We build petrol pressure washers for contractors and hire firms, and we buy in their pumps.
We want our own three-plunger high-pressure water pump that mounts straight on the engine, with no belt or gearbox.

1. Volume is 4,000 a year. Factory cost should stay under 170 euros, bought parts included.
2. It delivers at least 12 l/min at 210 bar. The engine runs at 3,200 rpm and gives 24 N m there.
3. The engine's shaft is horizontal: 25.4 mm diameter with a 6.35 mm square key. It ends 82 to 93 mm from the engine's face, depending on the engine.
4. The engine's face has a 146.05 mm pilot recess and four 3/8-16 tapped holes on a 165.1 mm circle, 30 degrees either side of the vertical, above and below.
5. Supply water comes by hose at up to 4 bar and 60 °C.
6. Ports on the pump: supply, female 1/2 NPT; gun hose, male 3/8 NPT; return hose, female 3/8 NPT; gauge, female 1/4 NPT.
7. The user sets the pressure anywhere from 60 to 210 bar and locks the setting.
8. The gun is often shut while the engine runs. The pump must then run on without load.
9. The washer's frame leaves 340 mm along the shaft from the engine's face, 350 mm across it and 240 mm of height. Mass is 13 kg at most.
10. The main bearings last 500 hours at 210 bar.
11. Water seals and valves can be changed without opening the oil side.
12. Pressure parts pass a proof test at 315 bar without leaking or yielding.
13. We are a metalworking and plastics moulding shop. We cannot fire ceramics, and our lathe's threading inserts are metric.

## Design

**What the engine and the gun ask for**

At 3,200 rpm, 12 l/min is 3.75 cm³ a turn before leakage. I sweep more than that and size the parts for 241 bar, 15 % above the working pressure, because a spring-set pressure scatters.

Three plungers of 20 mm with a 5 mm stroke sweep 3 x 314 mm² x 5 mm = 4.71 cm³, or 15.1 l/min. Each pushes back with 24.1 MPa x 314 mm² = 7.6 kN. The torque is 24.1 MPa x 4,712 mm³ / 2π = 18 N m, about 19 with 5 % loss, so the engine's 24 N m is enough.

**Water through the plunger**

The inlet valves can sit in the head beside the discharge valves, or on the plungers. In the head they need three more valve pockets under pulsating pressure. I let the water pass through the plunger instead: ten 3 mm passages, closed by a 19 mm stainless disc on its front face. The supply gallery then sees only supply pressure.

This settles the bore. A 16 mm plunger would carry less force, but its disc would be about 15 mm. With an 8.2 mm guide hole and 1.2 mm sealing lands, only a 1 mm wide ring is left for passages. It would also need a 7.8 mm stroke, so it would rub faster.

The plunger is 316 stainless, ground and hard-chromed. Ceramic wears longer, but we cannot fire it and buying it in works against the price.

**Getting onto the engine**

The crankshaft is hollow and slides over the engine's shaft. Its bore ends 94 mm from the engine's face, which takes the 93 mm shaft. The keyway reaches 15.6 mm from the axis, so a 45 mm bearing seat leaves 6.6 mm of steel over its corners.

Bolting the case directly to the engine saves a piece, but the case's neck has a 74 mm radius. A 20 mm washer on the engine's 165.1 mm circle reaches in to 72.5 mm and fouls it. So an adapter plate, 20 mm deep over its pads, goes on the engine first. The pump follows with four 1/2-13 bolts on a 184.15 mm circle, where 24 mm washers clear the neck and set the flange at 209 mm.

**Rods without caps**

Split connecting rods need caps, bolts and a second machining. I use one-piece rods that thread over the three eccentrics from the shaft's small end. The gaps between eccentrics are 19 mm and the rods 17 mm wide, so each rod can stop in a gap and shift across to the next eccentric.

The rods are ZA-27, a zinc bearing alloy, and run without bushes. The big end carries 7,570 N / (45 x 17 mm) = 10 MPa and the small end 7,570 / (16 x 12) = 39 MPa. The big end slides at 7.5 m/s, so its heat and wear have to be tested before release. With 61 mm between centres and a 2.5 mm throw, the side force is about 0.3 kN. Crossheads of the same alloy take it in 30 mm bores in the case, so the plungers see none.

**Keeping water out of the oil**

A low-pressure seal runs on a stainless sleeve behind each plunger. What leaks past meets a slinger on the rod and drains out through a slotted retainer before it reaches the oil seal. The retainers and the discharge valves' cages are glass-filled PPS, because nylon takes up water and swells at 60 °C.

**Clamping the head on three collars**

Each cylinder has a brass valve adapter between the inlet and discharge manifolds. Only its collar touches both, so the clamp force has one path. The discharge seat is pressed into the adapter, and gallery pressure holds it on its shoulder.

The pressure parts the manifolds with 3 x 707 mm² x 24.1 MPa = 51 kN. Eight M8 screws at 15 N m give about 8 x 9.4 = 75 kN. Torque scatter can take a quarter off, leaving 56 kN.

**When the gun shuts**

An unloader screws into the end of the discharge gallery. On the head's front it would reach 77 mm further, making about 390 mm where 350 is allowed. At the gallery's end it stands upright, and its cap stays 11 mm below the flange's top.

A spring of about 55 N/mm holds an 8 mm ball on the bypass seat. Line pressure acts upward on an 8.5 mm piston and downward on the ball's land, about 6.7 mm across, leaving 21.5 mm² to lift. One 1 mm turn of the cap therefore adds 55 / 21.5 = 2.6 MPa.

The cap starts with the spring 1.8 mm compressed, and its shoulder stops it 7 mm lower, at 8.8 x 55 / 21.5 = 22.5 MPa. A travel of 8.5 mm would end near 265 bar, above the rating, and the user would have to set by the gauge. The spring's length counts too: 1 mm of error shifts the stop by 26 bar. So a steel ring sits between spring and cap, nominally 1.5 mm thick and picked for each pump on the test bench, from 0.5 to 2.5 mm in steps of 0.5. Half a step is about 6 bar, which keeps the stop between 210 and 241 bar. A ring left out at service lowers the pressure. A new spring on the old ring can raise the stop by up to 2 x 26 = 52 bar, to about 277, so each new spring has its ring picked again by the gauge.

When the gun shuts, a check valve traps the line's pressure under the piston. At 241 bar it holds the bypass open with 24.1 x 28.5 mm² = 686 N against about 600 N of spring.

**What 4,000 a year pays for**

- Crankcase, housing, cover and plate are die-cast A380 aluminium, machined at fits, faces, holes and threads. This also keeps the mass down. They need draft and even walls.
- Rods and crossheads are die cast and fine bored.
- Manifolds and unloader body are hot-forged brass with drilled galleries, which saves most of the cutting that solid blocks need.
- The crankshaft is forged 42CrMo4, turned and ground.
- Adapters, nuts and fittings are turned from brass bar, and plunger rods, seats and discharge valves from stainless.
- Washers, slingers and the unloader's setting rings are stamped. Oil plugs, cages and seal retainers are moulded.
- Bearings (6209 and 6405), seals, packings, pins, the ball, screws and the oil gauge are bought.

**Building it up**

1. Pin each crosshead to its rod and thread the rods over the crankshaft.
2. Pass this group through the flange opening, with the crossheads into their bores.
3. Press on the large bearing, fit its housing, press on the small bearing and fit the cover, gauge and plugs.
4. Screw in the plunger rods; add oil seals, slingers, sleeves and retainers.
5. Slide on the inlet manifold, then plungers, packings and inlet valves, and pin the nuts.
6. Load the adapters into the discharge manifold and tighten the eight screws crosswise.
7. Screw in the unloader and bolt on the adapter plate. The plate comes off again to go on the engine.
8. On the test bench, turn the cap down to its stop and change the setting ring if the gauge reads outside 210 to 241 bar. Then back the cap off, and change the spring if the pressure won't come down to 60 bar.

**Against the brief**

- Cost: not costed; the sum against 170 euros is due before release. Unbushed one-piece rods, castings, forgings and chromed plungers serve it.
- Flow: to be tested. 12 l/min needs 80 % of the swept volume; I expect about 13.
- Torque: met, 19 of 24 N m at 241 bar.
- Engine shaft and face: met in nominal size, if the key of a 93 mm shaft stops 10 mm short of its tip, where the keyway ends; the buyer has yet to confirm this. The pilot and the keyway's width equal the engine's sizes, so their tolerances must give the clearance.
- Supply at 4 bar and 60 °C: to be tested.
- Ports: sizes met. The female NPT threads are cored 0.4 to 0.6 mm over the tap drill for our metric inserts, so their crests are short and rely on sealant.
- Setting: met nominally, from 46 to about 225 bar. The setting ring makes up for up to 1 mm of error in the spring's free length, which would shift this by 26 bar. A soft spring on a thick ring also lifts the low end, so the bench must check 60 bar too. A lock nut keeps the setting.
- Running unloaded: to be tested. At a 60 bar setting the trapped pressure lifts the ball only about 0.8 mm of its 1.5; the back pressure at that gap must be calculated.
- Space: met, 304 x 313.5 x 209 mm of 340 x 350 x 240. Mass: met, 11.7 kg plus about 0.6 of oil, of 13.
- Bearing life: to be tested. I estimate 420 h at 241 bar, hence about 630 h at 210. The cover leaves no room for a larger outer bearing.
- Service: met. Eight screws open the water end, and the oil seals stay in the case.
- Proof: to be tested, but not at 15 N m. At 315 bar the parting force is 67 kN against 75 kN of clamp, or 56 after scatter, so a higher torque that the case's threads can bear must be set first. The adapters' grooves see about 132 MPa.

Weak spots still open:

- The crosshead's pin bosses carry 47 MPa, high for this alloy. If fatigue or creep sums in hot oil fail, the pin must be thicker.
- The case has no register on the plate and centres on the engine's shaft. Squareness limits for both faces are still to be set.
- The unloader's slanted pilot drilling needs a guide bush, and leaves only about 2 mm of wall to the forged skin. The stress at 315 bar in that wall, at the thinnest the forging's tolerance allows, isn't worked out yet; if it is too high, the body needs more brass there.

design.py (build123d, millimetres) builds the pieces and their assembly, and ends with product, the parts list, where each made piece names the folder of its shop programs. Its other words: bodies: what moves as one, the first standing still; joins: how the copies of a body hold; joints: a tree, each at 0 in the pose drawn; after: joints that move first; holds_by: the pair that keeps a setting, or hand, or load; stops: copies that meet at the end of a range; loops: pins that close a linkage; springs: their two ends; order: each copy with the way it comes from, and how far; show: about six seconds of the product at work; stands: false if it is held, hung or bolted down; mounted: what a wall, door or bench holds; part_of: the larger machine; yearly: how many are made in a year; spec: the ratings, loads, sizes and flows of such a product. Part 1 of 2:

FILE: design.py
"""Triplex plunger pump for direct mounting on an engine: 20 x 5 mm, 13.2 l/min, 241 bar."""
import math
from collections import namedtuple
from functools import cache

from build123d import *


# x runs along the shaft from the flange's face; a station (_S) is a distance from the shaft toward the head.
Thread = namedtuple("Thread", "d pitch drill", defaults=[None])
M5, M6, M8 = Thread(5, 0.8), Thread(6, 1), Thread(8, 1.25)
M18, M20, M25, M28 = Thread(18, 1), Thread(20, 1.5), Thread(25, 1), Thread(28, 1.5)
# 1/4, 3/8 and 1/2 NPT are cut on their 1:16 taper, and drawn straight at the diameter of the port's mouth
NPT14, NPT38, NPT12 = Thread(13.6, 1.411, 11.7), Thread(17, 1.411, 15.081), Thread(21.15, 1.814, 18.653)  # cored 0.4 to 0.6 over the tap drill for a metric insert
UNC12 = Thread(12.7, 1.954)  # 1/2-13 UNC
CUT, KEEP = Mode.SUBTRACT, Mode.INTERSECT
STOCK, PLAY, TIGHT, SLIDE = 0.5, 0.05, 0.03, 0.01  # machining stock on die castings; running clearance, interference and an H7 bearing seat, on a diameter

# Crank drive
PITCH, MIDDLE_X = 36, 125
CYLINDERS = [-PITCH, 0, PITCH]
THROW, PHASES, ROD_L = 2.5, [90, 210, 330], 61
ECCENTRIC_D, ECCENTRIC_W, NECK_D, FIRST_NECK_D = 45, 17, 34, 36.5  # the first neck lies beside the end of the engine's bore
SHAFT_X, SHOULDER_D, SHOULDER_X, NECK_X, NECK_FILLET, JOURNAL_FILLET = -3, 52, 70, 76, 1.5, 1
TRACK_D, TRACK_X = 44.9, 21  # the seal's track, h11, over which the bearing passes freely
ENGINE_D, ENGINE_X, KEY_W, KEY_R, KEY_X, CHIP_ROOM, SET_X = 25.4, 74, 6.35, 15.6, 63, 32.5, 3  # SAE J609 extension 4, 1/4 in key, for shafts up to 93 from the engine's face
Bearing = namedtuple("Bearing", "bore d w x")
INNER, OUTER = Bearing(45, 85, 19, 23), Bearing(25, 80, 21, 184)  # 6209 and 6405
PIN_D, PIN_L, PIN_STOP, EYE_D, EYE_W, BIG_END_D = 16, 24, 13, 23, 12, 55
CROSSHEAD_D, CROSSHEAD_FLATS, CROSSHEAD_BACK, SKIRT, CROSSHEAD_FRONT, POCKET_END, OIL_HOLE = 30, 27, -11.5, -3, 23.5, 12.5, 4
OIL_VENT, OIL_VENTS = 3, [(10.5, a) for a in (70, 110, 250, 290)]

# Crankcase
FLANGE_D, FLANGE_T, RIM_LAND, WEB_X, WALL = 209, 20.5, 4, 15, 4.5
AXIS_Z = FLANGE_D / 2
BOLT_R, BOLT_HOLE, BOLT_ANGLES, SPARE_ANGLES = 184.15 / 2, 14, [45, 135, 225, 315], [60, 120, 240, 300]
BOLT_X, JACK_R, NOTCH_W, NOTCH_DEPTH = 21.05, 86, 8, 6
FIN_R, BARREL_R, BACK_Y, BACK_Z, BAND_Y = 74, 66.5, 78, 41, (-44, -3)
FIN_X, FIN_PITCH, FINS, FIN_T, FIN_TOE = 50.3, 15.65, 10, 4.6, 31
FRONT_S, BLOCK_Z, STEP_S, END_X = 107, 29, 87, 194
NOSE_R, NOSE_X, RIB_S, RIB_END_S, RIB_FOCUS_S, RIB_T, RIB_ANGLES = 60, 212.5, 103, 57.5, 197, 3, [-16.6, -10, -3.3, 3.3, 10, 16.6]
ROOM_D, ROOM_X, NECK_BORE, REGISTER_D, REGISTER_X, LEDGE_S, POCKET_S = 128, 189.5, 140, 130, 24, 84, 89
SUMP_Z, BEARING_SEAT_X = 50, OUTER.x + 0.5  # the flat floor leads the oil to the drain, and brings 0.7 l up into the window
HOUSING_D, HOUSING_X, HOUSING_SCREW_R, HUB_D, HOUSING_GROOVE = 156, 10, 69.5, 95, (145.8, 152.4, 1.9)
COVER_D, COVER_X, COVER_SCREW_R, GAUGE_X = 108, 208.5, 47, 214
PORT_X, FILLER_Y, DRAIN_Y, PORT_Z, PORT_BOSS = 182.5, -57, 44, 69.3, 30
CAP_AF, CAP_H, CAP_DOME = 30, 6.5, 3
PLUG_L, PLUG_HOLLOW, PLUG_NECK, PLUG_RELIEF, PLUG_GLAND, VENT = 12, 14, 17.6, 3, 1.6, 2
HOUSING_TAP, COVER_TAP, PORT_TAP, M5_HOLE, M6_HOLE, PORT_RING = 16, 13, 17, 5.5, 6.6, 28
PORT_THREAD_Z = PORT_Z - PLUG_RELIEF - 0.5
SHAFT_SEAL_D, SHAFT_SEAL_W, GUIDE_S, SEAL_BORE, SEAL_S, ROD_SEAL_W = 62, 8, 55, 32, 90, 7
SCREWS = [((i - 1.5) * PITCH, z) for z in (21, -21) for i in range(4)]
SCREW_L, SCREW_S, SCREW_HOLE, SPOT_FACE, SCREW_DEPTH = 100, 195.5, 8.5, 18, 15  # tightened to 15 N m: 75 kN in all against 51 kN of pressure

# Adapter plate; its engine face is SAE J609 flange B. The pump centres itself on the engine's shaft, and the bolts only draw it up.
PLATE_R, PLATE_W, PLATE_H, PLATE_T, PLATE_BOSS, PLATE_X, PLATE_BORE = 102.5, 156, 189, 12, 21, -20, 120
PILOT_D, PILOT_H, ENGINE_R, ENGINE_HOLE, PLATE_FLOOR = 146.05, 2.5, 165.1 / 2, 10.3, 5

# Plunger train, measured forward from the crosshead pin
ROD_D, ROD_SHOULDER, STEM_D, ROD_TIP, COTTER_AT, COTTER_D = 14, 40.5, 6, 111.5, 109, 1.6
ROD_AF, ROD_COLLAR, STUD_END = 17.462, CROSSHEAD_FRONT + 3.5, POCKET_END + 0.5
SLINGER_T, PLUNGER_D, PLUNGER_AT, PLUNGER_L, PASSAGE_D, PASSAGE_R, PASSAGES = 0.76, 20, 68, 24, 3, 6.8, 10
DISC_D, DISC_T, SPACER_D, SPACER_L, INLET_LIFT, WASHER_T = 19, 1.8, 8, 9, 1.6, 1.5
SLEEVE_AT, DISC_AT = ROD_SHOULDER + SLINGER_T, PLUNGER_AT + PLUNGER_L

# Head
INLET_S, INLET_FRONT_S, DISCHARGE_S, OUTLET_S = 125, 152, 166, 191
INLET_D, INLET_END, RETURN_X, RETURN_D, RETURN_Z, PIPE_LEAD = 41, 85, 72, 25, 28.5, 0.6
DOME_D, DOME_S, NOSE_D, NOSE_S, TUBE_D, TUBE_ENDS = 40.6, 187, 13, 209, 30, (-69, 82)
LUG_D, LUG_S, GAUGE_BOSS, GAUGE_S, GAUGE_Z = 16.5, 183.5, 24, 189.5, 29.5
LOW_SEAL_D, LOW_SEAL_S, LOW_SEAL_W, CHAMBER_D, INLET_GALLERY, GALLERY = 22, 108.5, 7, 24, 14, 10
PIPE_L, RETURN_HOLE, RETURN_OFFSET, SLEEVE_HOLE = 12, 7.5, 3.3, 17
HEAD_SPIGOTS, HEAD_SPIGOT_S, RETAINER_BORE = (-PITCH, PITCH), FRONT_S - 4, 27.5  # they centre the head in the case's outer seal bores
PACKING_BORE, PACKING_S, FEMALE_BORE, FEMALE_L, PACKING_L, VEE = 30, 134, 20.2, 4, 3.5, 1.2
ADAPTER_S, ADAPTER_D, ADAPTER_BORE = PACKING_S + FEMALE_L + 2 * PACKING_L, 35.6, 21
CHAMBER_S, GALLERY_END = LOW_SEAL_S + LOW_SEAL_W + 2, CHAMBER_D / 2 - PITCH - 3
SEAT_S, SEAT_D, SEAT_T, LIP_D, LIP_H, SEAT_BORE = 176, 25, 4, 16.5, 2, 13
VALVE_D, VALVE_T, VALVE_LIFT, CAGE_D, CAGE_L, CAGE_TOP, VALVE_PILOT = 16, 3.2, 2.5, 22, 18, 2, 13
SEAT_FLOOR, CAGE_FLOOR = SEAT_S + SEAT_T + 0.2, SEAT_S + SEAT_T + CAGE_L + 0.3
RETAINER_D, CAGE_FOOT, GATE_FLAT = SEAL_BORE - 0.25, CAGE_D - 0.3, 0.6

# Unloader, measured from the crossing of its axes
UNLOADER_X, BODY_D, BODY_TOP, BODY_BOTTOM, STUB_X, BOSS_AF, BOSS_X = 230.5, 28, 33, -19.5, -34.5, 27, 31.5
LARGE_AF, SMALL_AF, RETAINER_HEX, RETAINER_TOP = 28.575, 22.225, 8, 35
NUT_Z, NUT_T, CAP_L, CAP_TOP, CAP_TRAVEL, BYPASS_L, OUTLET_HEX, OUTLET_L = 52.5, 3.5, 37.5, 2, 7, 17, 7, 22
CAP_NICK, BYPASS_NICK = (31.4, 4.5, 5.4), (24.8, 6, 6.5)  # grooves through the hexagons' corners: root, from, to
RING_BORE, RING_DEPTH, RING_NECK, SPIGOT_L, GUIDE_L = 18.8, 2.8, 15.6, 10, 13.4  # ports M18 x 1 with O-rings
LEAD_IN, NOSE_BORE, TOP_TAP, BOTTOM_TAP = 0.45, 16.5, 10, 9
# The bypass seat is wider than the stem, so the ball opens further once it lifts. The cap sets 46 bar, and 26 more with each turn.
BALL_D, BYPASS_D, BYPASS_LAND, BYPASS_SEAT_D, BYPASS_SEAT_L, BYPASS_GROOVE = 8, 6.4, 7, 16, 5, (1.9, 4)
VALVE_ROOM, BALL_AF, BALL_HEX, BALL_LIFT, STEM_THREAD, CUP_D, CUP_L, RIM_L = 14.5, 9.525, 11, 1.5, 6.5, 9.4, 2.5, 1.6
PISTON_D, PISTON_Z, PISTON_L, GLAND_D, GLAND_DEPTH, SPRING_Z, PILOT = 8.5, 24, 9, 8.4, 3.4, 41, 3.5
CHECK_X, CHECK_SEAT_D, CHECK_FLANGE, CHECK_BORE, POPPET_D, CHECK_LIFT, CHECK_FLOOR = 14, 11, 15.5, 6, 10, 2.5, 40
CHECK_GROOVE, CHECK_CONE, POPPET_GROOVE, POPPET_HEAD, POPPET_NECK = (-3.6, -1.5), (-0.8, 3), (0.35, 2.2), 3.5, 8.4
CAP_RELIEF, BYPASS_TAP, SPRING_ROOM, SPRING_FLOOR, STEM_HOLE, THROAT, BYPASS_HOLE, SLOT_DEPTH = 2, 10, 20.5, 3, 6.3, 8, 9, 1.5
GLAND_LID_D, GLAND_LID_L, FEED_HOLE, FEED_R, FEED_Z = 9.6, GUIDE_L + 0.4, 1.6, 6.2, -10
COLLAR_BORE, COLLAR_HOLE, POPPET_BORE, POPPET_HOLE, POPPET_HOLE_AT, STUB_THREAD = 12.5, 2.5, 5.2, 4, 6, 16.5
FLOOR_Z, CHECK_END = BODY_TOP - GUIDE_L - 0.6, BOSS_X - SPIGOT_L
CAP_SHOULDER, NUT_TRAVEL = BODY_TOP + RETAINER_TOP - NUT_Z - NUT_T + CAP_TRAVEL, NUT_Z - BODY_TOP - RETAINER_HEX
SEAT_Z = BODY_BOTTOM + SPIGOT_L + BYPASS_SEAT_L
BALL_Z = SEAT_Z + math.sqrt(BALL_D**2 - BYPASS_LAND**2) / 2
CEILING_Z, STEM_SHOULDER = BALL_Z + BALL_HEX + BALL_LIFT, BALL_Z + BALL_HEX - PISTON_Z
POPPET_L = CHECK_FLOOR - CHECK_LIFT - CHECK_X

# Stampings: hole, outside, thickness
BEARING_WASHER, SEAL_WASHER = (73, INNER.d - 0.5, 0.76), (22, SEAL_BORE - 0.3, 0.61)
RETAINER_S = SEAL_S + SEAL_WASHER[2] + ROD_SEAL_W
RETAINER_L = LOW_SEAL_S - RETAINER_S
SLINGER, DISC = (STEM_D + 0.2, 22, SLINGER_T), (SPACER_D + 0.2, DISC_D, DISC_T)
SETTING_RING = (13, 20, 1.5)  # picked for each pump from 0.5 to 2.5 thick, to make up for the spring's length

# Springs
Spring = namedtuple("Spring", "wire outer coils free fitted")
INLET_SPRING = Spring(0.8, 13, 3, 11, SPACER_L - DISC_T)
DISCHARGE_SPRING = Spring(0.9, 11, 4, 15.5, CAGE_L - CAGE_TOP - LIP_H - VALVE_T)
PRESSURE_SPRING = Spring(3.6, 20, 7, 50.8, NUT_Z + NUT_T + CAP_L - CAP_TOP - SETTING_RING[2] - SPRING_Z)
CHECK_SPRING = Spring(0.7, 9.4, 5, 17, 12)

# Local z along the shaft, toward the head, and downward
ALONG, FORWARD, DOWN = Location(Plane.YZ), Location(Plane.XZ), Rot(180, 0, 0)


def slope(degrees):
    return math.tan(math.radians(degrees))


def polar(r, degrees):
    return r * math.cos(math.radians(degrees)), r * math.sin(math.radians(degrees))


def turn(*corners, mode=Mode.ADD):
    """Revolves the outline through (diameter, z) corners about z."""
    with BuildPart() as feature:
        with BuildSketch(Plane.XZ):
            Polygon(*[(d / 2, z) for d, z in corners], align=None)
        revolve(axis=Axis.Z)
    add(feature.part, mode=mode)


def boss(d, start, end, draft=0, lead=0, mode=Mode.ADD):
    """A round from start to end, which narrows by the draft and ends in a chamfer of lead."""
    tip, way = d - 2 * abs(end - start) * slope(draft), math.copysign(1, end - start)
    turn((0, start), (d, start), *([(tip, end - way * lead)] if lead else []), (tip - 2 * lead, end), (0, end), mode=mode)


def bore(d, start, end, draft=0, lead=0):
    """A flat-bottomed hole with a chamfer of lead at its mouth."""
    boss(d, start, end, draft, mode=CUT)
    if lead:
        boss(d + 2 * lead, start, start + math.copysign(lead, end - start), 45, mode=CUT)


def lead_in(d, at, way):
    """A 30 degree mouth that leads an O-ring into a bore, which runs that way along z."""
    boss(d + 2 * LEAD_IN, at, at + way * LEAD_IN / slope(30), 30, mode=CUT)


def drilled(d, start, end):
    """A hole that ends in the drill's point."""
    turn((0, start), (d, start), (d, end), (0, end + math.copysign(d / 2 * slope(31), end - start)), mode=CUT)


def tapped(thread, start, end, lead=0):
    """A thread, and its core hole three pitches further."""
    bore(thread.d, start, end, lead=lead)
    drilled(core(thread), start, end + math.copysign(3 * thread.pitch, end - start))


def core(thread):
    """The stock drill for a thread's core hole."""
    return thread.drill or round(thread.d - thread.pitch, 1)


def ring(inner, outer, start, end, mode=Mode.ADD):
    turn((inner, start), (outer, start), (outer, end), (inner, end), mode=mode)


def groove(root, start, end):
    ring(root, root + 12, start, end, CUT)


def prism(sketch, start, end, draft=0, mode=Mode.ADD):
    """Extrudes a sketch along z from start to end."""
    with BuildPart() as feature:
        extrude(Pos(0, 0, start) * sketch, abs(end - start), dir=(0, 0, math.copysign(1, end - start)), taper=draft)
    add(feature.part, mode=mode)


def hexagon(af, start, end, corners=None):
    """Hexagon bar with its corners chamfered 30 degrees at both ends."""
    corners = corners or af / math.cos(math.pi / 6)
    drop = (corners - af + 0.4) / 2 * slope(30)
    with BuildPart() as feature:
        with BuildSketch(Plane.XY.offset(start)):
            RegularPolygon(af / 2, 6, major_radius=False)
        extrude(amount=end - start)
        turn((0, start), (af - 0.4, start), (corners, start + drop), (corners, end - drop), (af - 0.4, end), (0, end), mode=KEEP)
    add(feature.part)


def rounded(w, h, r):
    with BuildSketch() as outline:
        RectangleRounded(w, h, r)
    return outline.sketch


def tangent(point, r):
    """Where a line from a point touches the upper side of a circle about the origin."""
    return polar(r, math.degrees(math.atan2(point[1], point[0]) + math.copysign(math.acos(r / math.hypot(*point)), point[0])))


def circular(part, d):
    return [e for e in part.edges().filter_by(GeomType.CIRCLE) if abs(2 * e.radius - d) < 0.01]


# ---------------------------------------------------------------- crankcase
def case_flange():
    """Flange, neck and the step in front of it, drafted up and down from the shaft."""
    with BuildPart() as part:
        with Locations(ALONG):
            boss(FLANGE_D, -STOCK, RIM_LAND)
            boss(FLANGE_D, RIM_LAND, FLANGE_T + 4, 3)
        split(bisect_by=Plane((FLANGE_T + 1.1, 0, 0), z_dir=(1, 0, slope(0.6))), keep=Keep.BOTTOM)
        fillet(part.faces().sort_by(Axis.X)[-1].edges(), 2)
        with BuildSketch(Plane.YZ.offset(WEB_X)) as neck:
            Polygon((0, BLOCK_Z), (0.5 - STEP_S, BLOCK_Z), (-0.5 - STEP_S, -BLOCK_Z), (0, -BLOCK_Z), align=None)
            Circle(FIN_R)
            fillet([v for v in neck.vertices() if v.X < 0], 4)
        extrude(amount=FIN_X - WEB_X)
        fillet(part.edges(Select.NEW), 3.8)
        split(bisect_by=Plane.XY)
        mirror(about=Plane.XY)
    return part.part


def case_body():
    """Barrel, crosshead block, label band and cooling fins."""
    toe, heel = (-FRONT_S - STOCK, FIN_TOE), (BACK_Y - 0.7, BACK_Z)
    with BuildSketch() as outline:
        with BuildLine():
            Polyline((toe[0], 0), toe, tangent(toe, FIN_R))
            ThreePointArc(tangent(toe, FIN_R), (0, FIN_R), tangent(heel, FIN_R))
            Polyline(tangent(heel, FIN_R), heel, (BACK_Y, 0), (toe[0], 0))
        make_face()
        fillet(outline.vertices().sort_by(Axis.X)[-2], 12)
        mirror(about=Plane.XZ)
    with BuildSketch() as section:
        Polygon((BAND_Y[0] - 1, 45), (BAND_Y[1] + 1, 45), (BAND_Y[1], FIN_R + 1), (BAND_Y[0], FIN_R + 1), align=None)
        add(outline.sketch, mode=KEEP)
        Circle(BARREL_R)
        Rectangle(FRONT_S, WALL, align=(Align.MAX, Align.CENTER))
        Polygon((1 - LEDGE_S, 0), (-LEDGE_S, BLOCK_Z), (toe[0], BLOCK_Z), (toe[0], -BLOCK_Z), (-LEDGE_S, -BLOCK_Z), align=None)
        split(bisect_by=Plane.XZ.offset(SUMP_Z + 3), keep=Keep.BOTTOM)
        fillet(section.vertices().filter_by(lambda v: abs(math.hypot(v.X, v.Y) - BARREL_R) < 0.01 and v.X < 10), 2)
    with BuildSketch() as guides:
        Rectangle(2 * PITCH, 14)
        with Locations([(x, 0) for x in CYLINDERS]):
            Circle(CROSSHEAD_D / 2 + 3.5)
    with BuildPart() as fin:
        with Locations(ALONG):
            prism(outline.sketch, -FIN_T, FIN_T)
        for side in (-1, 1):
            split(bisect_by=Plane((side * FIN_T / 2, 0, 0), z_dir=(side, 0, slope(1))), keep=Keep.BOTTOM)
        split(bisect_by=Plane.XY)
        fillet([e for e in fin.edges() if e.bounding_box().size.X < 1 and e.center().Z > 1 and e.center().Y > 1 - FRONT_S], 0.8)
        mirror(about=Plane.XY)
    with BuildPart() as part:
        with Locations(ALONG):
            prism(outline.sketch, FIN_X + (FINS - 1) * FIN_PITCH, END_X)
            fillet([e for e in part.edges().group_by(Axis.X)[-1] if e.center().Y > 1 - FRONT_S], 1.2)
            prism(section.sketch, FIN_X, END_X - 2)
        with Locations(FORWARD * Pos(MIDDLE_X, 0)):
            prism(guides.sketch, GUIDE_S, FRONT_S)
        with Locations([(FIN_X + i * FIN_PITCH, 0) for i in range(FINS)]):
            add(fin.part)
    return part.part


def case_nose():
    """The boss round the outer bearing, drawn out into six ribs."""
    toe = (-RIB_S - 2, (RIB_FOCUS_S - RIB_S - 2) * slope(RIB_ANGLES[-1]) + RIB_T / 2 + 0.6)
    with BuildPart() as part:
        with BuildSketch(Plane.YZ.offset(END_X)):
            with BuildLine():
                touch = tangent(toe, NOSE_R + 0.5)
                Polyline((touch[0], -touch[1]), (toe[0], -toe[1]), toe, touch)
                ThreePointArc(touch, (NOSE_R + 0.5, 0), (touch[0], -touch[1]))
            make_face()
        extrude(amount=NOSE_X - END_X, taper=3)
        with BuildSketch() as side:
            Polygon((END_X, -RIB_S), (END_X + 9, 8 - RIB_S), (NOSE_X, -RIB_END_S), (NOSE_X + 1, -RIB_END_S), (NOSE_X + 1, -FLANGE_D), (END_X, -FLANGE_D), align=None)
            fillet(side.vertices().sort_by(Axis.X)[2], 12)
        extrude(amount=FIN_R, both=True, mode=CUT)
        fillet([e for e in part.edges() if e.center().X > END_X + 0.1 and abs(e.center().Z) > 1 and e.bounding_box().size.Y > 3 or e.center().X > NOSE_X - 0.1 and e.center().Y > 0], 1.2)
        root = part.faces().sort_by(Axis.X)[0].edges().sort_by(SortBy.LENGTH)[-3:]
        with Locations(ALONG):
            boss(2 * FLANGE_D, END_X - 1, END_X)
        fillet(root, 2)  # blends into the end wall
        split(bisect_by=Plane.YZ.offset(END_X))
    return part.part


def nose_pockets():
    with BuildSketch() as pockets:
        with Locations((-RIB_FOCUS_S, 0)):
            for a, b in zip(RIB_ANGLES, RIB_ANGLES[1:]):
                near, far = RIB_FOCUS_S - RIB_S - 3, RIB_FOCUS_S - RIB_END_S + abs(a + b) / 8  # the outer pockets reach further
                Polygon((near, near * slope(a) + 1.1), (far, far * slope(a) + 1.1), (far, far * slope(b) - 1.1), (near, near * slope(b) - 1.1), align=None)
        fillet(pockets.vertices(), 1.5)
    return pockets.sketch

@cache
def case_room():
    """The hollow side of the flange, the oil room, and the pockets that keep its walls thin."""
    pairs = [Rot(0, 0, (a + b) / 2) for a, b in zip(BOLT_ANGLES, SPARE_ANGLES)]
    neck_end = FIN_X - 2.5
    with BuildPart() as hollow:
        boss(FLANGE_D - 2 * WALL, -1, WEB_X - STOCK, 3)
        with Locations([p * Pos(BOLT_R + 8, 0) for p in pairs]):
            prism(rounded(42, 48, 10), WEB_X, -2, 2, CUT)
        with Locations([p * Pos(BOLT_R + r, 0) for p in pairs for r in (-7, 5.5)]):
            boss(5.5, -1, WEB_X + 1, 2)
        with Locations([polar(BOLT_R, a) for a in BOLT_ANGLES + SPARE_ANGLES]):
            boss(BOLT_HOLE + 1, -1, FLANGE_T + 1, 1.5)
        with Locations((0, JACK_R), (0, -JACK_R)):
            bore(14.5, WEB_X, NOTCH_DEPTH + 1, 3)
            boss(core(M8) - 0.4, NOTCH_DEPTH, FLANGE_T - 2, 2.5)
        with PolarLocations(HOUSING_SCREW_R, 4, BOLT_ANGLES[0]):
            boss(core(M5) - 0.2, WEB_X - 1, WEB_X + 11, 2)
    with BuildPart() as neck:
        boss(NECK_BORE, WEB_X - STOCK, neck_end, 1.5)
        prism(Pos(-50, 0) * rounded(41, 49, 8), WEB_X - STOCK, neck_end, 1.5)
        with PolarLocations(REGISTER_D / 2 + 4.5, 4, BOLT_ANGLES[0]):
            prism(rounded(10.6, 18, 2), neck_end, WEB_X - STOCK, 0.8, CUT)
    with BuildPart() as bulges:
        with BuildSketch(Plane.XY.offset(WEB_X - STOCK)):
            with Locations((sum(BAND_Y) / 2, 0)):
                Rectangle(BAND_Y[1] - BAND_Y[0] - 2.5, AXIS_Z, align=(Align.CENTER, Align.MIN))
        extrude(amount=ROOM_X - WEB_X + STOCK, taper=0.8)
        boss(NECK_BORE + 1, WEB_X - STOCK, ROOM_X, 0.8, mode=KEEP)
    with BuildPart() as nose_hollow:
        with BuildSketch(Plane.XY.offset(ROOM_X)):
            corner = (6.5 - RIB_END_S, 41)
            touch = tangent(corner, NOSE_R - 3.5)
            Polygon(touch, corner, (corner[0], -corner[1]), (touch[0], -touch[1]), align=None)
            Circle(NOSE_R - 3.5)
            split(bisect_by=Plane.YZ.offset(corner[0]))
        extrude(amount=COVER_X - 3.5 - ROOM_X, taper=2)
        boss(ROOM_D - 5, ROOM_X - 1, COVER_X, 1, mode=KEEP)
        with PolarLocations(COVER_SCREW_R, 4):
            bore(2 * M6.d + 1, COVER_X, ROOM_X, 2.5)
    with BuildPart() as room:
        boss(ROOM_D, WEB_X - STOCK, ROOM_X, 0.8)
        add([bulges.part, nose_hollow.part])
        bore(OUTER.d + 11, COVER_X, BEARING_SEAT_X, 2)
        split(bisect_by=Plane((0, -SUMP_Z, neck_end), z_dir=(0, 1, -slope(0.8))))
        add([hollow.part, neck.part])
    return ALONG * room.part


@cache
def case_front():
    """The cored crosshead guides and screw holes, the drain gaps, and the pockets between them."""
    pockets = [Pos(x, z) * rounded(22, 6.5, 1.5) for x in CYLINDERS for z in (BLOCK_Z - 6.5, 6.5 - BLOCK_Z)]
    pockets += [Pos(x, 0) * rounded(w, h, 1.5) for x, w, h in ((-67, 12, 51), (-59, 9, 27), (59, 9, 27), (63.5, 4.5, 51))]
    with BuildPart() as front:
        for pocket in pockets:
            prism(pocket, FRONT_S + 1, POCKET_S, 2)
        with Locations(SCREWS):
            boss(core(M8) - 0.3, FRONT_S + 1, POCKET_S - 0.5, 2)
        with Locations([(x, 0.55 * z) for x, z in SCREWS]):
            boss(6, FRONT_S + 1, POCKET_S, 2)
        with Locations([(x, 0) for x in CYLINDERS]):
            boss(SEAL_BORE - 0.6, FRONT_S + 1, SEAL_S + STOCK, 0.8)
            boss(CROSSHEAD_D - 0.6, SEAL_S + 1, GUIDE_S, 0.6)
            prism(rounded(10, 44, 1), FRONT_S + 1, FRONT_S - 9, 2)
    return FORWARD * Pos(MIDDLE_X, 0) * front.part


def under_pockets():
    """Hollow the step, and the nose under the oil's floor, from below."""
    with BuildPart() as pockets:
        prism(Pos((FLANGE_T + FIN_X - 1) / 2, 8 - STEP_S) * rounded(FIN_X - FLANGE_T - 4, 9.5, 1.5), -BLOCK_Z - 5, BLOCK_Z - WALL, 1)
        with BuildSketch(Plane.XY.offset(-FIN_R - 6)):
            with Locations((END_X + 5.4, 0)):
                Rectangle(12, 46)
        extrude(amount=FIN_R + 3.5 - SUMP_Z, taper=1)
    return pockets.part


@cache
def case_casting():
    with BuildPart() as case:
        add([case_flange(), case_body(), case_nose()])
        with Locations((PORT_X, FILLER_Y), Pos(PORT_X, DRAIN_Y) * DOWN):
            boss(PORT_BOSS + 2, 0, PORT_Z + STOCK, 0.8)
        with Locations(ALONG):
            prism(nose_pockets(), NOSE_X + 1, END_X, 2, CUT)
            bore(COVER_D - 0.4, NOSE_X, COVER_X + STOCK, 3)
            bore(OUTER.d - 0.5, COVER_X + 1, OUTER.x, 0.6)
            with PolarLocations(COVER_SCREW_R, 4):
                bore(core(M6) - 0.3, COVER_X + 1, COVER_X - COVER_TAP - 2.5, 2)
        for place, end in ((Pos(PORT_X, FILLER_Y), 6), (Pos(PORT_X, DRAIN_Y) * DOWN, 30)):
            with Locations(place):
                bore(core(M20) - 1, PORT_Z + 1, end, 1.2)
        add([case_room(), case_front(), under_pockets()], mode=CUT)
    return case.part


@cache
def make_crankcase():
    with BuildPart() as case:
        add(case_casting())
        with Locations(ALONG):
            bore(FLANGE_D + 2, -1, 0)
            bore(HOUSING_D + 1, WEB_X - 1, WEB_X)
            bore(REGISTER_D, WEB_X, REGISTER_X)
            with Locations([polar(HOUSING_SCREW_R, a) for a in BOLT_ANGLES]):
                tapped(M5, WEB_X, WEB_X + HOUSING_TAP)
            with Locations((0, JACK_R), (0, -JACK_R)):
                bore(M8.d, NOTCH_DEPTH, FLANGE_T + 1)
            with PolarLocations(AXIS_Z - 2, 2, 90, 180):  # the hexagon key reaches the set screws through these
                Box(12, NOTCH_W, 2 * NOTCH_DEPTH, mode=CUT)
            bore(COVER_D + 0.5, NOSE_X, COVER_X)
            bore(OUTER.d + 4, COVER_X, OUTER.x + OUTER.w)
            lead_in(OUTER.d + 4, COVER_X, -1)
            bore(OUTER.d + SLIDE, OUTER.x + OUTER.w, OUTER.x, lead=0.5)
            with PolarLocations(COVER_SCREW_R, 4):
                tapped(M6, COVER_X, COVER_X - COVER_TAP)
        with Locations(FORWARD * Pos(MIDDLE_X, 0)):
            bore(FLANGE_D, FRONT_S + 1, FRONT_S)
            with Locations([(x, 0) for x in CYLINDERS]):
                bore(SEAL_BORE, FRONT_S, SEAL_S, lead=0.5)
                bore(CROSSHEAD_D, SEAL_S, GUIDE_S)
            with Locations(SCREWS):
                tapped(M8, FRONT_S, FRONT_S - SCREW_DEPTH)
        with Locations((PORT_X, FILLER_Y), Pos(PORT_X, DRAIN_Y) * DOWN):
            bore(PORT_BOSS + 1, PORT_Z + 1, PORT_Z)
            bore(PORT_RING, PORT_Z, PORT_Z - PLUG_GLAND)
            bore(M20.d + 0.5, PORT_Z, PORT_THREAD_Z)
            tapped(M20, PORT_Z, PORT_Z - PORT_TAP)
    return case.part


# ---------------------------------------------------------------- drive end
@cache
def plate_casting():
    with BuildSketch() as outline:
        Circle(PLATE_R)
        Rectangle(PLATE_W, PLATE_H, mode=KEEP)
    with BuildSketch() as pockets:
        add(outline.sketch)
        offset(amount=-WALL, kind=Kind.INTERSECTION)
        Circle(PLATE_BORE / 2 + WALL, mode=CUT)
        for angle in (0, 45, 76, 104, 135):
            Rectangle(FLANGE_D, 4, rotation=angle, mode=CUT)
        with PolarLocations(BOLT_R + 10, 4, BOLT_ANGLES[0]):
            Rectangle(PLATE_BOSS + 21, PLATE_BOSS + 1, mode=CUT)
        fillet(pockets.vertices(), 2)
    with BuildPart() as plate:
        prism(outline.sketch, -STOCK, -PLATE_X + STOCK, 1.5)
        with BuildSketch(Plane.XY.offset(-PLATE_X + 1)):
            Circle(PLATE_R + 5)
            with PolarLocations(BOLT_R + 10, 4, BOLT_ANGLES[0]):
                RectangleRounded(PLATE_BOSS + 20, PLATE_BOSS, 2, mode=CUT)
        extrude(amount=PLATE_T + PLATE_X - 1, taper=2, mode=CUT)
        prism(pockets.sketch, PLATE_T, PLATE_FLOOR, 3, CUT)
        fillet(plate.edges().filter_by_position(Axis.Z, PLATE_FLOOR - 0.01, PLATE_FLOOR + 0.01), 1)
        boss(PILOT_D + 2 * STOCK + 0.3, -STOCK, -PILOT_H, 3)
        bore(PILOT_D - 8, -PILOT_H, -STOCK, 3)
        bore(PLATE_BORE + 1.3, PLATE_T, -STOCK, 3)
    return plate.part


def make_adapter_plate():
    with BuildPart() as plate:
        add(plate_casting())
        ring(PILOT_D, FLANGE_D, -PILOT_H, 0, CUT)
        bore(FLANGE_D, -PLATE_X + 1, -PLATE_X)
        with PolarLocations(BOLT_R, 4, BOLT_ANGLES[0]):
            bore(UNC12.d, -PLATE_X, 0)
        with Locations([polar(ENGINE_R, a) for a in SPARE_ANGLES]):
            bore(ENGINE_HOLE, PLATE_T, 0)
    return plate.part


def make_bearing_housing():
    back, floor, top = HOUSING_X - WEB_X, INNER.x - 1 - WEB_X, INNER.x + INNER.w - WEB_X
    with BuildPart() as part:
        boss(HOUSING_D, back, 0)
        boss(REGISTER_D - PLAY, 0, floor, lead=0.7)
        ring(*HOUSING_GROOVE[:2], -HOUSING_GROOVE[2], 0, CUT)
        boss(HUB_D + 1, floor, top, 2)
        with BuildSketch(Plane.XY.offset(floor)):
            with PolarLocations(HUB_D / 2 + 4, 8):
                Rectangle(12, 4)
        extrude(amount=10, taper=3)
        turn((71, back), (120, back), (119, floor - 5), (72, floor - 5), mode=CUT)
        fillet(circular(part, 119) + circular(part, 72), 1.5)
        bore(INNER.d + SLIDE, top, floor, lead=0.7)
        bore(SHAFT_SEAL_D, back, back + SHAFT_SEAL_W + 1, lead=0.7)
        bore(SHAFT_SEAL_D - 6, back, floor)
        with Locations([polar(HOUSING_SCREW_R, a) for a in BOLT_ANGLES]):
            bore(M5_HOLE, back, 0)
    return part.part


def make_bearing_cover():
    thick, spigot = NOSE_X - COVER_X, OUTER.x + OUTER.w - COVER_X
    with BuildPart() as part:
        boss(COVER_D, 0, thick, lead=0.5)
        boss(41, thick, GAUGE_X - COVER_X, 20)
        boss(OUTER.d - PLAY, 0, spigot, lead=0.4)
        turn((0, spigot), (72, spigot), (71.2, 0), (38, 0), (37.4, -2), (0, -2), mode=CUT)
        fillet(circular(part, 71.2) + circular(part, 38), 1)
        bore(M28.d, GAUGE_X - COVER_X, spigot)
        with PolarLocations(COVER_SCREW_R, 4):
            bore(M6_HOLE, 0, thick)
    return part.part


def eccentric(i):
    """The centre of an eccentric across the shaft, as (y, z)."""
    return polar(THROW, 180 - PHASES[i])


def throw(i):
    """The same on the crankshaft, whose keyway lies along its own x."""
    return polar(THROW, 90 - PHASES[i])


def make_crankshaft():
    with BuildPart() as part:
        boss(TRACK_D, TRACK_X, SHAFT_X, lead=1)
        boss(INNER.bore + 0.01, TRACK_X, INNER.x + INNER.w)
        boss(SHOULDER_D, INNER.x + INNER.w, NECK_X, lead=NECK_X - SHOULDER_X)
        boss(FIRST_NECK_D, NECK_X, MIDDLE_X - PITCH)
        boss(NECK_D, MIDDLE_X - PITCH, OUTER.x)
        boss(OUTER.bore + 0.01, OUTER.x, OUTER.x + OUTER.w, lead=1)
        for i, x in enumerate(CYLINDERS):
            with Locations((*throw(i), MIDDLE_X + x)):
                Cylinder((ECCENTRIC_D - PLAY) / 2, ECCENTRIC_W)
        fillet([e for e in circular(part, FIRST_NECK_D) + circular(part, NECK_D) if e.center().Z < OUTER.x - 1], NECK_FILLET)
        fillet(min(circular(part, OUTER.bore + 0.01), key=lambda e: e.center().Z), JOURNAL_FILLET)
        bore(ENGINE_D + 0.02, SHAFT_X, ENGINE_X, lead=0.7)
        bore(CHIP_ROOM, KEY_X, KEY_X + 5)  # chip room for the keyway
        with Locations((0, 0, SHAFT_X)):
            Box(KEY_R, KEY_W, KEY_X - SHAFT_X, align=(Align.MIN, Align.CENTER, Align.MIN), mode=CUT)
        with Locations(Pos(0, 0, SET_X) * Rot(-90, 0, 0), Pos(0, 0, SET_X) * Rot(0, 90, 0)):
            bore(M6.d, TRACK_D / 2, 0, lead=0.5)
    return part.part


def rod_casting(big, small):
    """The connecting rod with eyes of this diameter, draft and lead, drafted from its middle plane."""
    with BuildPart() as part:
        with BuildSketch() as shank:
            Polygon((0, 14), (-ROD_L, 10), (-ROD_L, -10), (0, -14), align=None)
            with Locations((-ROD_L, 0)):
                Circle(EYE_D / 2)
            fillet(shank.vertices().filter_by(lambda v: -ROD_L < v.X < -1), 6)
        extrude(amount=EYE_W / 2, taper=2)
        boss(BIG_END_D, 0, ECCENTRIC_W / 2, 2)
        with BuildSketch(Plane.XY.offset(EYE_W / 2)) as web:
            Polygon((0, 10.5), (-ROD_L, 6.3), (-ROD_L, -6.3), (0, -10.5), align=None)
            Circle(BIG_END_D / 2 + 0.2, mode=CUT)
            with Locations((-ROD_L, 0)):
                Circle(EYE_D / 2, mode=CUT)
            fillet(web.vertices(), 2)
        extrude(amount=-3, taper=5, mode=CUT)
        bore(big[0], ECCENTRIC_W / 2, 0, *big[1:])
        with Locations((-ROD_L, 0)):
            bore(small[0], EYE_W / 2, 0, *small[1:])
        mirror(about=Plane.XY)
    return part.part


def make_connecting_rod():
    with BuildPart() as part:
        add(rod_casting((ECCENTRIC_D, 0, 0.6), (PIN_D + 0.03,)))
        with Locations(FORWARD, Pos(-ROD_L, 0) * FORWARD):
            bore(OIL_HOLE, -BIG_END_D, 0)
    return part.part


def crosshead_pocket():
    """The pocket for the rod's eye, and two flats that keep the pin's bosses thin."""
    with BuildPart() as pocket:
        with BuildSketch(Plane.XY.offset(CROSSHEAD_BACK)):
            RectangleRounded(EYE_W + 1, EYE_D + 2, 2)
            with GridLocations(CROSSHEAD_FLATS + 8, 0, 2, 1):
                RectangleRounded(8, EYE_D + 2, 3)
        extrude(amount=POCKET_END - CROSSHEAD_BACK, taper=0.7)
        fillet(pocket.edges().group_by(Axis.Z)[-1], 1)
    return pocket.part


def crosshead_recess():
    with BuildPart() as recess:
        turn((17.2, CROSSHEAD_FRONT + 1), (25, CROSSHEAD_FRONT + 1), (24.4, POCKET_END + 4.5), (17.8, POCKET_END + 4.5))
        fillet(recess.edges().group_by(Axis.Z)[0], 1)
    return recess.part


def make_crosshead():
    with BuildPart() as part:
        boss(CROSSHEAD_D - PLAY, SKIRT, CROSSHEAD_FRONT, lead=1)
        boss(CROSSHEAD_D - 0.4, SKIRT, CROSSHEAD_BACK, 1)
        add([crosshead_pocket(), crosshead_recess()], mode=CUT)
        bore(M8.d, CROSSHEAD_FRONT, POCKET_END)
        with Locations([polar(*p) for p in OIL_VENTS]):  # let the oil in front of the crosshead flow back
            bore(OIL_VENT, CROSSHEAD_FRONT, POCKET_END - 1)
        with Locations(ALONG):
            bore(PIN_D - TIGHT, CROSSHEAD_D, -PIN_L / 2)  # the pin is pressed home on this shoulder, with both ends 1 clear of the guide
            bore(PIN_STOP, -CROSSHEAD_D, 0)
    return part.part


def make_flat(inner, outer, thick):
    with BuildPart() as part:
        ring(inner, outer, 0, thick)
    return part.part


def make_bearing_washer():
    return make_flat(*BEARING_WASHER)


def make_seal_washer():
    return make_flat(*SEAL_WASHER)


def make_slinger():
    return make_flat(*SLINGER)


def make_inlet_valve():
    return make_flat(*DISC)


def plug_moulding(dome, shank):
    """Hexagon head on z = 0 over a hollow shank."""
    with BuildPart() as part:
        with BuildSketch() as head:
            RegularPolygon(CAP_AF / 2, 6, major_radius=False, rotation=30)
            fillet(head.vertices(), 1.5)
        extrude(amount=CAP_H + dome, taper=1)
        if dome:
            with Locations((0, 0, CAP_H + dome - 45)):
                Sphere(45, mode=KEEP)
        add(shank)
        turn((20.8, 0), (24, 0), (23.7, CAP_H + dome / 2 - 2.5), (21.1, CAP_H + dome / 2 - 2.5), mode=CUT)
        bore(PLUG_HOLLOW, -PLUG_L, CAP_H + dome / 2 - 3, 1)
    return part.part


def make_drain_plug(dome=0):
    with BuildPart() as shank:
        boss(M20.d, 0, -PLUG_L, lead=1)
        groove(PLUG_NECK, -PLUG_RELIEF, 0)
    return plug_moulding(dome, shank.part)


def make_filler_cap():
    with BuildPart() as part:
        add(make_drain_plug(CAP_DOME))
        bore(VENT, CAP_H + CAP_DOME, 0)  # breather
    return part.part


# ---------------------------------------------------------------- water end
def make_plunger_rod():
    with BuildPart() as part:
        boss(M8.d, CROSSHEAD_FRONT, STUD_END, lead=0.8)
        groove(6.4, CROSSHEAD_FRONT - 2, CROSSHEAD_FRONT)
        hexagon(ROD_AF, CROSSHEAD_FRONT, ROD_COLLAR)  # spreads the thrust on the crosshead, and takes a tube spanner
        boss(ROD_D, ROD_COLLAR, ROD_SHOULDER, lead=0.6)
        boss(STEM_D, ROD_SHOULDER, ROD_TIP, lead=0.6)
        with Locations(Pos(0, 0, COTTER_AT) * ALONG):
            bore(COTTER_D, -STEM_D, STEM_D)
    return part.part


def make_sleeve():
    length = PLUNGER_AT - SLEEVE_AT
    with BuildPart() as part:
        turn((0, 0), (ROD_D, 0), (ROD_D, length - 4), (2 * PASSAGE_R - PASSAGE_D, length), (0, length))
        bore(STEM_D + 0.1, 0, length)
        bore(GLAND_D, 0, GLAND_DEPTH)
    return part.part


def make_plunger():
    with BuildPart() as part:
        boss(PLUNGER_D, 0, PLUNGER_L, lead=0.4)
        bore(STEM_D + 0.1, 0, PLUNGER_L)
        with PolarLocations(PASSAGE_R, PASSAGES, 180 / PASSAGES):
            bore(PASSAGE_D, 0, PLUNGER_L)
    return part.part


def make_inlet_spacer():
    with BuildPart() as part:
        boss(SPACER_D, 0, SPACER_L)
        boss(10.8, SPACER_L, DISC_T + INLET_LIFT)
        bore(STEM_D + 0.1, 0, SPACER_L)
    return part.part


def gate_flat(d):
    """A flat on a moulding's rim, which keeps the gate's vestige clear of the bore."""
    split(bisect_by=Plane((d / 2 - GATE_FLAT, 0, 0), z_dir=(1, 0, slope(0.6))), keep=Keep.BOTTOM)


def retainer_inside():
    """The hollow of the seal retainer, with its two drain slots."""
    with BuildPart() as part:
        boss(RETAINER_BORE - 4, 0, RETAINER_L - 2, 0.6)
        boss(ROD_D + 2, 0, RETAINER_L)
        with BuildSketch():
            Rectangle(7, SEAL_BORE + 2)
        extrude(amount=RETAINER_L - 4, taper=2)
    return part.part


def make_seal_retainer():
    with BuildPart() as part:
        boss(RETAINER_D, 0, 2, 0.6)
        gate_flat(RETAINER_D)
        boss(RETAINER_BORE - 0.1, 2, RETAINER_L, 0.6)
        add(retainer_inside(), mode=CUT)
    return part.part


def vee(z, inner=PLUNGER_D, outer=PACKING_BORE):
    """The corners of a packing's face, from inside to outside."""
    middle, half = (PLUNGER_D + PACKING_BORE) / 2, 2 * VEE / slope(30)
    return [(inner, z), (middle - half, z), (middle, z - VEE), (middle + half, z), (outer, z)]


def make_female_adapter():
    with BuildPart() as part:
        turn((PACKING_BORE - 0.1, 0), (FEMALE_BORE, 0), *vee(FEMALE_L, FEMALE_BORE, PACKING_BORE - 0.1))
    return part.part

def make_valve_adapter():
    """The collar alone takes the head screws' load. The seat is pressed into the nose, and the gallery's pressure holds it on its shoulder."""
    collar, front, shoulder, length = (s - ADAPTER_S for s in (INLET_FRONT_S, DISCHARGE_S, SEAT_S, SEAT_S + SEAT_T))
    spigot = PACKING_BORE - PLAY
    with BuildPart() as part:
        turn((ADAPTER_BORE, 0), (24.3, 0.2 - VEE), (25.7, 0.2 - VEE), (29, 0), (spigot, 0.4), (spigot, length - 0.6), (spigot - 1, length), (ADAPTER_BORE, length))
        for start in (collar - 5.5, front + 2):
            groove(PACKING_BORE - 3.2, start, start + 4.2)
        ring(ADAPTER_BORE, ADAPTER_D, collar, front)
        chamfer(circular(part, ADAPTER_D), 0.2)
        bore(SEAT_D, length, shoulder)
    return part.part


def make_discharge_seat():
    with BuildPart() as part:
        boss(SEAT_D + TIGHT, SEAT_T, 0, lead=0.3)
        boss(LIP_D, SEAT_T, SEAT_T + LIP_H, lead=0.3)
        bore(SEAT_BORE, 0, SEAT_T + LIP_H, lead=1.5)
    return part.part


def make_discharge_valve():
    with BuildPart() as part:
        boss(VALVE_D, 0, VALVE_T, lead=0.3)
        boss(8.6, VALVE_T, VALVE_T + 1.5, lead=0.3)
    return part.part


def cage_inside():
    top = CAGE_L - CAGE_TOP
    with BuildPart() as part:
        boss(LIP_D - 0.1, 0, LIP_H)
        boss(LIP_D - 0.1, LIP_H, top, 0.6)
        bore(4.5, top, LIP_H + VALVE_T + 1.5 + VALVE_LIFT, 2)  # leaves the pin that stops the valve
    return part.part


def cage_windows():
    with BuildPart() as part:
        with BuildSketch(Plane.XY.offset(LIP_H)):
            with PolarLocations(VALVE_D / 2 + 3, 4):
                Rectangle(10, 8.5)
        extrude(amount=CAGE_L, taper=-1)
    return part.part


def make_cage():
    with BuildPart() as part:
        boss(CAGE_FOOT, 0, CAGE_L, 3)
        gate_flat(CAGE_FOOT)
        add([cage_inside(), cage_windows()], mode=CUT)
    return part.part


def lobes(d):
    with BuildSketch() as outline:
        with Locations([(x, 0) for x in CYLINDERS]):
            Circle(d / 2)
        fillet(outline.vertices().filter_by(lambda v: abs(v.Y) > 1), 4)
    return outline.sketch


def between(rear, front):
    """Keeps what lies between two stations, with 3 degrees of draft up and down."""
    high = 32
    with BuildPart() as slab:
        with BuildSketch(Plane.YZ):
            lean = high * slope(3)
            Polygon((-rear, 0), (-rear - lean, high), (lean - front, high), (-front, 0), (lean - front, -high), (-rear - lean, -high), align=None)
        extrude(amount=2 * PITCH, both=True)
    add(slab.part, mode=KEEP)


@cache
def inlet_forging():
    """Origin on the middle cylinder, at the inlet's axis."""
    rear, front = HEAD_SPIGOT_S - INLET_S, INLET_FRONT_S - INLET_S
    with BuildPart() as part:
        with Locations(FORWARD):
            prism(lobes(INLET_D), rear - 3, front + 3)
        between(rear - 2, front + 2)
        with Locations(ALONG):
            turn((0, PITCH), (TUBE_D, PITCH), (TUBE_D, INLET_END + 1), (0, INLET_END + 2.5))
        fillet(part.edges(Select.NEW), 2)
        with Locations((RETURN_X, 0)):
            boss(RETURN_D + 1.5, 0, -RETURN_Z - 1, 3)
    return part.part


def make_inlet_manifold():
    with BuildPart() as part:
        add(inlet_forging())
        with Locations(FORWARD * Pos(0, 0, -INLET_S)):
            bore(130, HEAD_SPIGOT_S - 5, FRONT_S)
            with Locations([(x, 0) for x in HEAD_SPIGOTS]):
                boss(SEAL_BORE - PLAY, FRONT_S, HEAD_SPIGOT_S, lead=0.5)
            bore(130, INLET_FRONT_S + 5, INLET_FRONT_S)
            with Locations([(x, 0) for x in CYLINDERS]):
                bore(RETAINER_BORE, HEAD_SPIGOT_S, LOW_SEAL_S)
                bore(LOW_SEAL_D, LOW_SEAL_S, LOW_SEAL_S + LOW_SEAL_W, lead=0.5)
                bore(SLEEVE_HOLE, FRONT_S, INLET_S)
                bore(CHAMBER_D, PACKING_S, CHAMBER_S)
                bore(PACKING_BORE, INLET_FRONT_S, PACKING_S, lead=0.5)
        with Locations(ALONG):
            bore(3 * RETURN_Z, INLET_END + 3, INLET_END)
            tapped(NPT12, INLET_END, INLET_END - PIPE_L, PIPE_LEAD)
            drilled(INLET_GALLERY, INLET_END, GALLERY_END)
        with Locations(Pos(RETURN_X, 0) * DOWN):
            bore(RETURN_D + 2, RETURN_Z + 2, RETURN_Z)
            bore(NPT38.d, RETURN_Z, RETURN_Z - PIPE_L, lead=PIPE_LEAD)
            bore(core(NPT38), RETURN_Z, RETURN_Z - PIPE_L - 4)
            with Locations((-RETURN_OFFSET, 0)):
                bore(RETURN_HOLE, RETURN_Z, 0)
    return part.part


@cache
def discharge_forging():
    """Origin on the middle cylinder, at the outlet's axis."""
    rear, centre, nose = (s - OUTLET_S for s in (DISCHARGE_S, DOME_S, NOSE_S))
    with BuildPart() as lug:
        with BuildSketch(Plane.XZ):
            with BuildLine():
                row, (across, up) = SCREWS[0][1], polar(LUG_D / 2, 3)
                foot = across + (row + up) * slope(3)
                Polyline((across, row + up), (foot, 0), (-foot, 0), (-across, row + up))
                ThreePointArc((-across, row + up), (0, row + LUG_D / 2), (across, row + up))
            make_face()
            mirror(about=Plane.XZ)
        extrude(amount=LUG_D, both=True)
        between(LUG_S - OUTLET_S - 1, SCREW_S - OUTLET_S + 2.5)
        fillet([e for e in lug.edges() if e.bounding_box().size.Z > 5], 1)
    with BuildPart() as part:
        with BuildSketch(Plane.XZ.offset(centre)):
            add(lobes(DOME_D))
            split(bisect_by=Plane.XZ, keep=Keep.BOTTOM)
        revolve(axis=Axis((0, -centre, 0), (1, 0, 0)), revolution_arc=180)
        with Locations(FORWARD):
            prism(lobes(DOME_D), centre, rear - 3)
        between(rear - 2, nose + 5)
        with Locations([Pos(x, 0) * FORWARD for x in CYLINDERS]):
            turn((0, 0), (NOSE_D + 2, 0), (NOSE_D, nose - 1), (NOSE_D - 1.5, nose - 0.3), (0, nose))
        fillet(part.edges(Select.NEW), 1.5)
        for end, way in zip(TUBE_ENDS, (-1, 1)):
            with Locations(ALONG):
                turn((0, way * PITCH), (TUBE_D, way * PITCH), (TUBE_D, end + way), (0, end + 2.5 * way))
            fillet(part.edges(Select.NEW), 1)
        with Locations(Pos(0, OUTLET_S - GAUGE_S) * Rot(0, 0, 90)):
            boss(GAUGE_BOSS + 2, 10, GAUGE_Z + 1, 3)
        fillet(part.edges(Select.NEW), 3)
        for x, _ in SCREWS[:4]:
            add(Pos(x, 0) * lug.part)
            fillet(part.edges(Select.NEW), 1.8 if abs(x) < PITCH else 1.5)
        with BuildSketch(Plane.YZ):  # rib from dome to dome
            with Locations((-8, 0)):
                Ellipse(6, 2.6)
        extrude(amount=PITCH, both=True)
    return part.part


def make_discharge_manifold():
    with BuildPart() as part:
        add(discharge_forging())
        with Locations(FORWARD * Pos(0, 0, -OUTLET_S)):
            bore(130, DISCHARGE_S - 5, DISCHARGE_S)
            with Locations([(x, 0) for x in CYLINDERS]):
                bore(PACKING_BORE, DISCHARGE_S, SEAT_FLOOR, lead=0.5)
                bore(CAGE_D, SEAT_S, CAGE_FLOOR)
                drilled(VALVE_PILOT, SEAT_S, CAGE_FLOOR)
            with Locations(SCREWS):
                bore(SCREW_HOLE, DISCHARGE_S, NOSE_S)
                bore(SPOT_FACE, NOSE_S, SCREW_S)  # wider than the lug, so that it leaves no rim
        with Locations(ALONG):
            for end, way in zip(TUBE_ENDS, (-1, 1)):
                bore(TUBE_D + 1, end + 3 * way, end)
                tapped(NPT38, end, end - PIPE_L * way, PIPE_LEAD)
            bore(GALLERY, *TUBE_ENDS)
        with Locations((0, OUTLET_S - GAUGE_S)):
            bore(GAUGE_BOSS + 1, GAUGE_Z + 2, GAUGE_Z)
            bore(NPT14.d, GAUGE_Z, GAUGE_Z - PIPE_L, lead=PIPE_LEAD)
            bore(core(NPT14), GAUGE_Z, 0)
    return part.part


# ---------------------------------------------------------------- unloader
@cache
def unloader_forging():
    with BuildPart() as part:
        turn((0, BODY_BOTTOM - 3.5), (BODY_D, BODY_BOTTOM - 1), (BODY_D, BODY_TOP + 1), (0, BODY_TOP + 3.5))
        with BuildSketch(Plane.YZ) as flats:
            RegularPolygon(BOSS_AF / 2, 6, major_radius=False, rotation=90)
            fillet(flats.vertices(), 2)
        extrude(amount=BOSS_X + 4)
        fillet(part.edges(Select.NEW), 2)
        with Locations(ALONG):
            turn((0, BOSS_X + 3.5), (32, BOSS_X + 1), (32, BOSS_X + 5), (0, BOSS_X + 5), mode=CUT)
            turn((0, 0), (NPT38.d + 2, 0), (NPT38.d + 2, STUB_X - 1), (0, STUB_X - 2.5))
        fillet(part.edges(Select.NEW), 1.5)
    return part.part


def port(face, way, depth):
    """An M18 x 1 port with a seat for the O-ring at its mouth."""
    bore(BODY_D + 6, face + 4 * way, face)
    bore(RING_BORE, face, face - way * RING_DEPTH)
    lead_in(RING_BORE, face, -way)
    bore(M18.d, face, face - way * depth)


PILOT_FROM, PILOT_TO = Vector(7.2, 0, FLOOR_Z), Vector(CHECK_X + 2, 0, 7.5)


def make_unloader_body():
    with BuildPart() as part:
        add(unloader_forging())
        port(BODY_TOP, 1, TOP_TAP)
        bore(core(M18), BODY_TOP, BODY_TOP - TOP_TAP - 1.5)
        bore(NOSE_BORE, BODY_TOP, FLOOR_Z)  # centres the piston retainer on the stem's guide
        bore(GLAND_D, FLOOR_Z, FLOOR_Z - GLAND_DEPTH)
        bore(STEM_D + 0.1, FLOOR_Z, 0)
        port(BODY_BOTTOM, -1, BOTTOM_TAP)
        bore(core(M18), BODY_BOTTOM, BODY_BOTTOM + SPIGOT_L)
        bore(BYPASS_SEAT_D, BODY_BOTTOM, SEAT_Z)
        lead_in(BYPASS_SEAT_D, BODY_BOTTOM + SPIGOT_L, 1)
        bore(VALVE_ROOM, SEAT_Z, CEILING_Z)
        with Locations(ALONG):
            port(BOSS_X, 1, SPIGOT_L + 1)
            bore(core(M18), BOSS_X, CHECK_X)
            bore(CHECK_SEAT_D, CHECK_X, CHECK_X - 5)
            lead_in(CHECK_SEAT_D, CHECK_X, -1)
            bore(THROAT, STUB_X, CHECK_X)
            turn((0, STUB_X), (NPT38.d - 2, STUB_X), (NPT38.d, STUB_X + 1), (NPT38.d, -BODY_D / 2 - 1), (25, -BODY_D / 2 - 1), (25, STUB_X - 3), (0, STUB_X - 3), mode=CUT)
        with Locations(Plane(PILOT_FROM, z_dir=PILOT_TO - PILOT_FROM)):  # leads line pressure under the piston
            bore(PILOT, -2, (PILOT_TO - PILOT_FROM).length + 1)
    return part.part


def spigot(length, thread_l):
    """The end of a fitting that goes into a port, below z = 0."""
    boss(M18.d, 0, -thread_l, lead=(M18.d - NOSE_BORE + PLAY) / 2)
    boss(NOSE_BORE - PLAY, 0, -length, lead=0.3)
    groove(RING_NECK, -RING_DEPTH, 0)
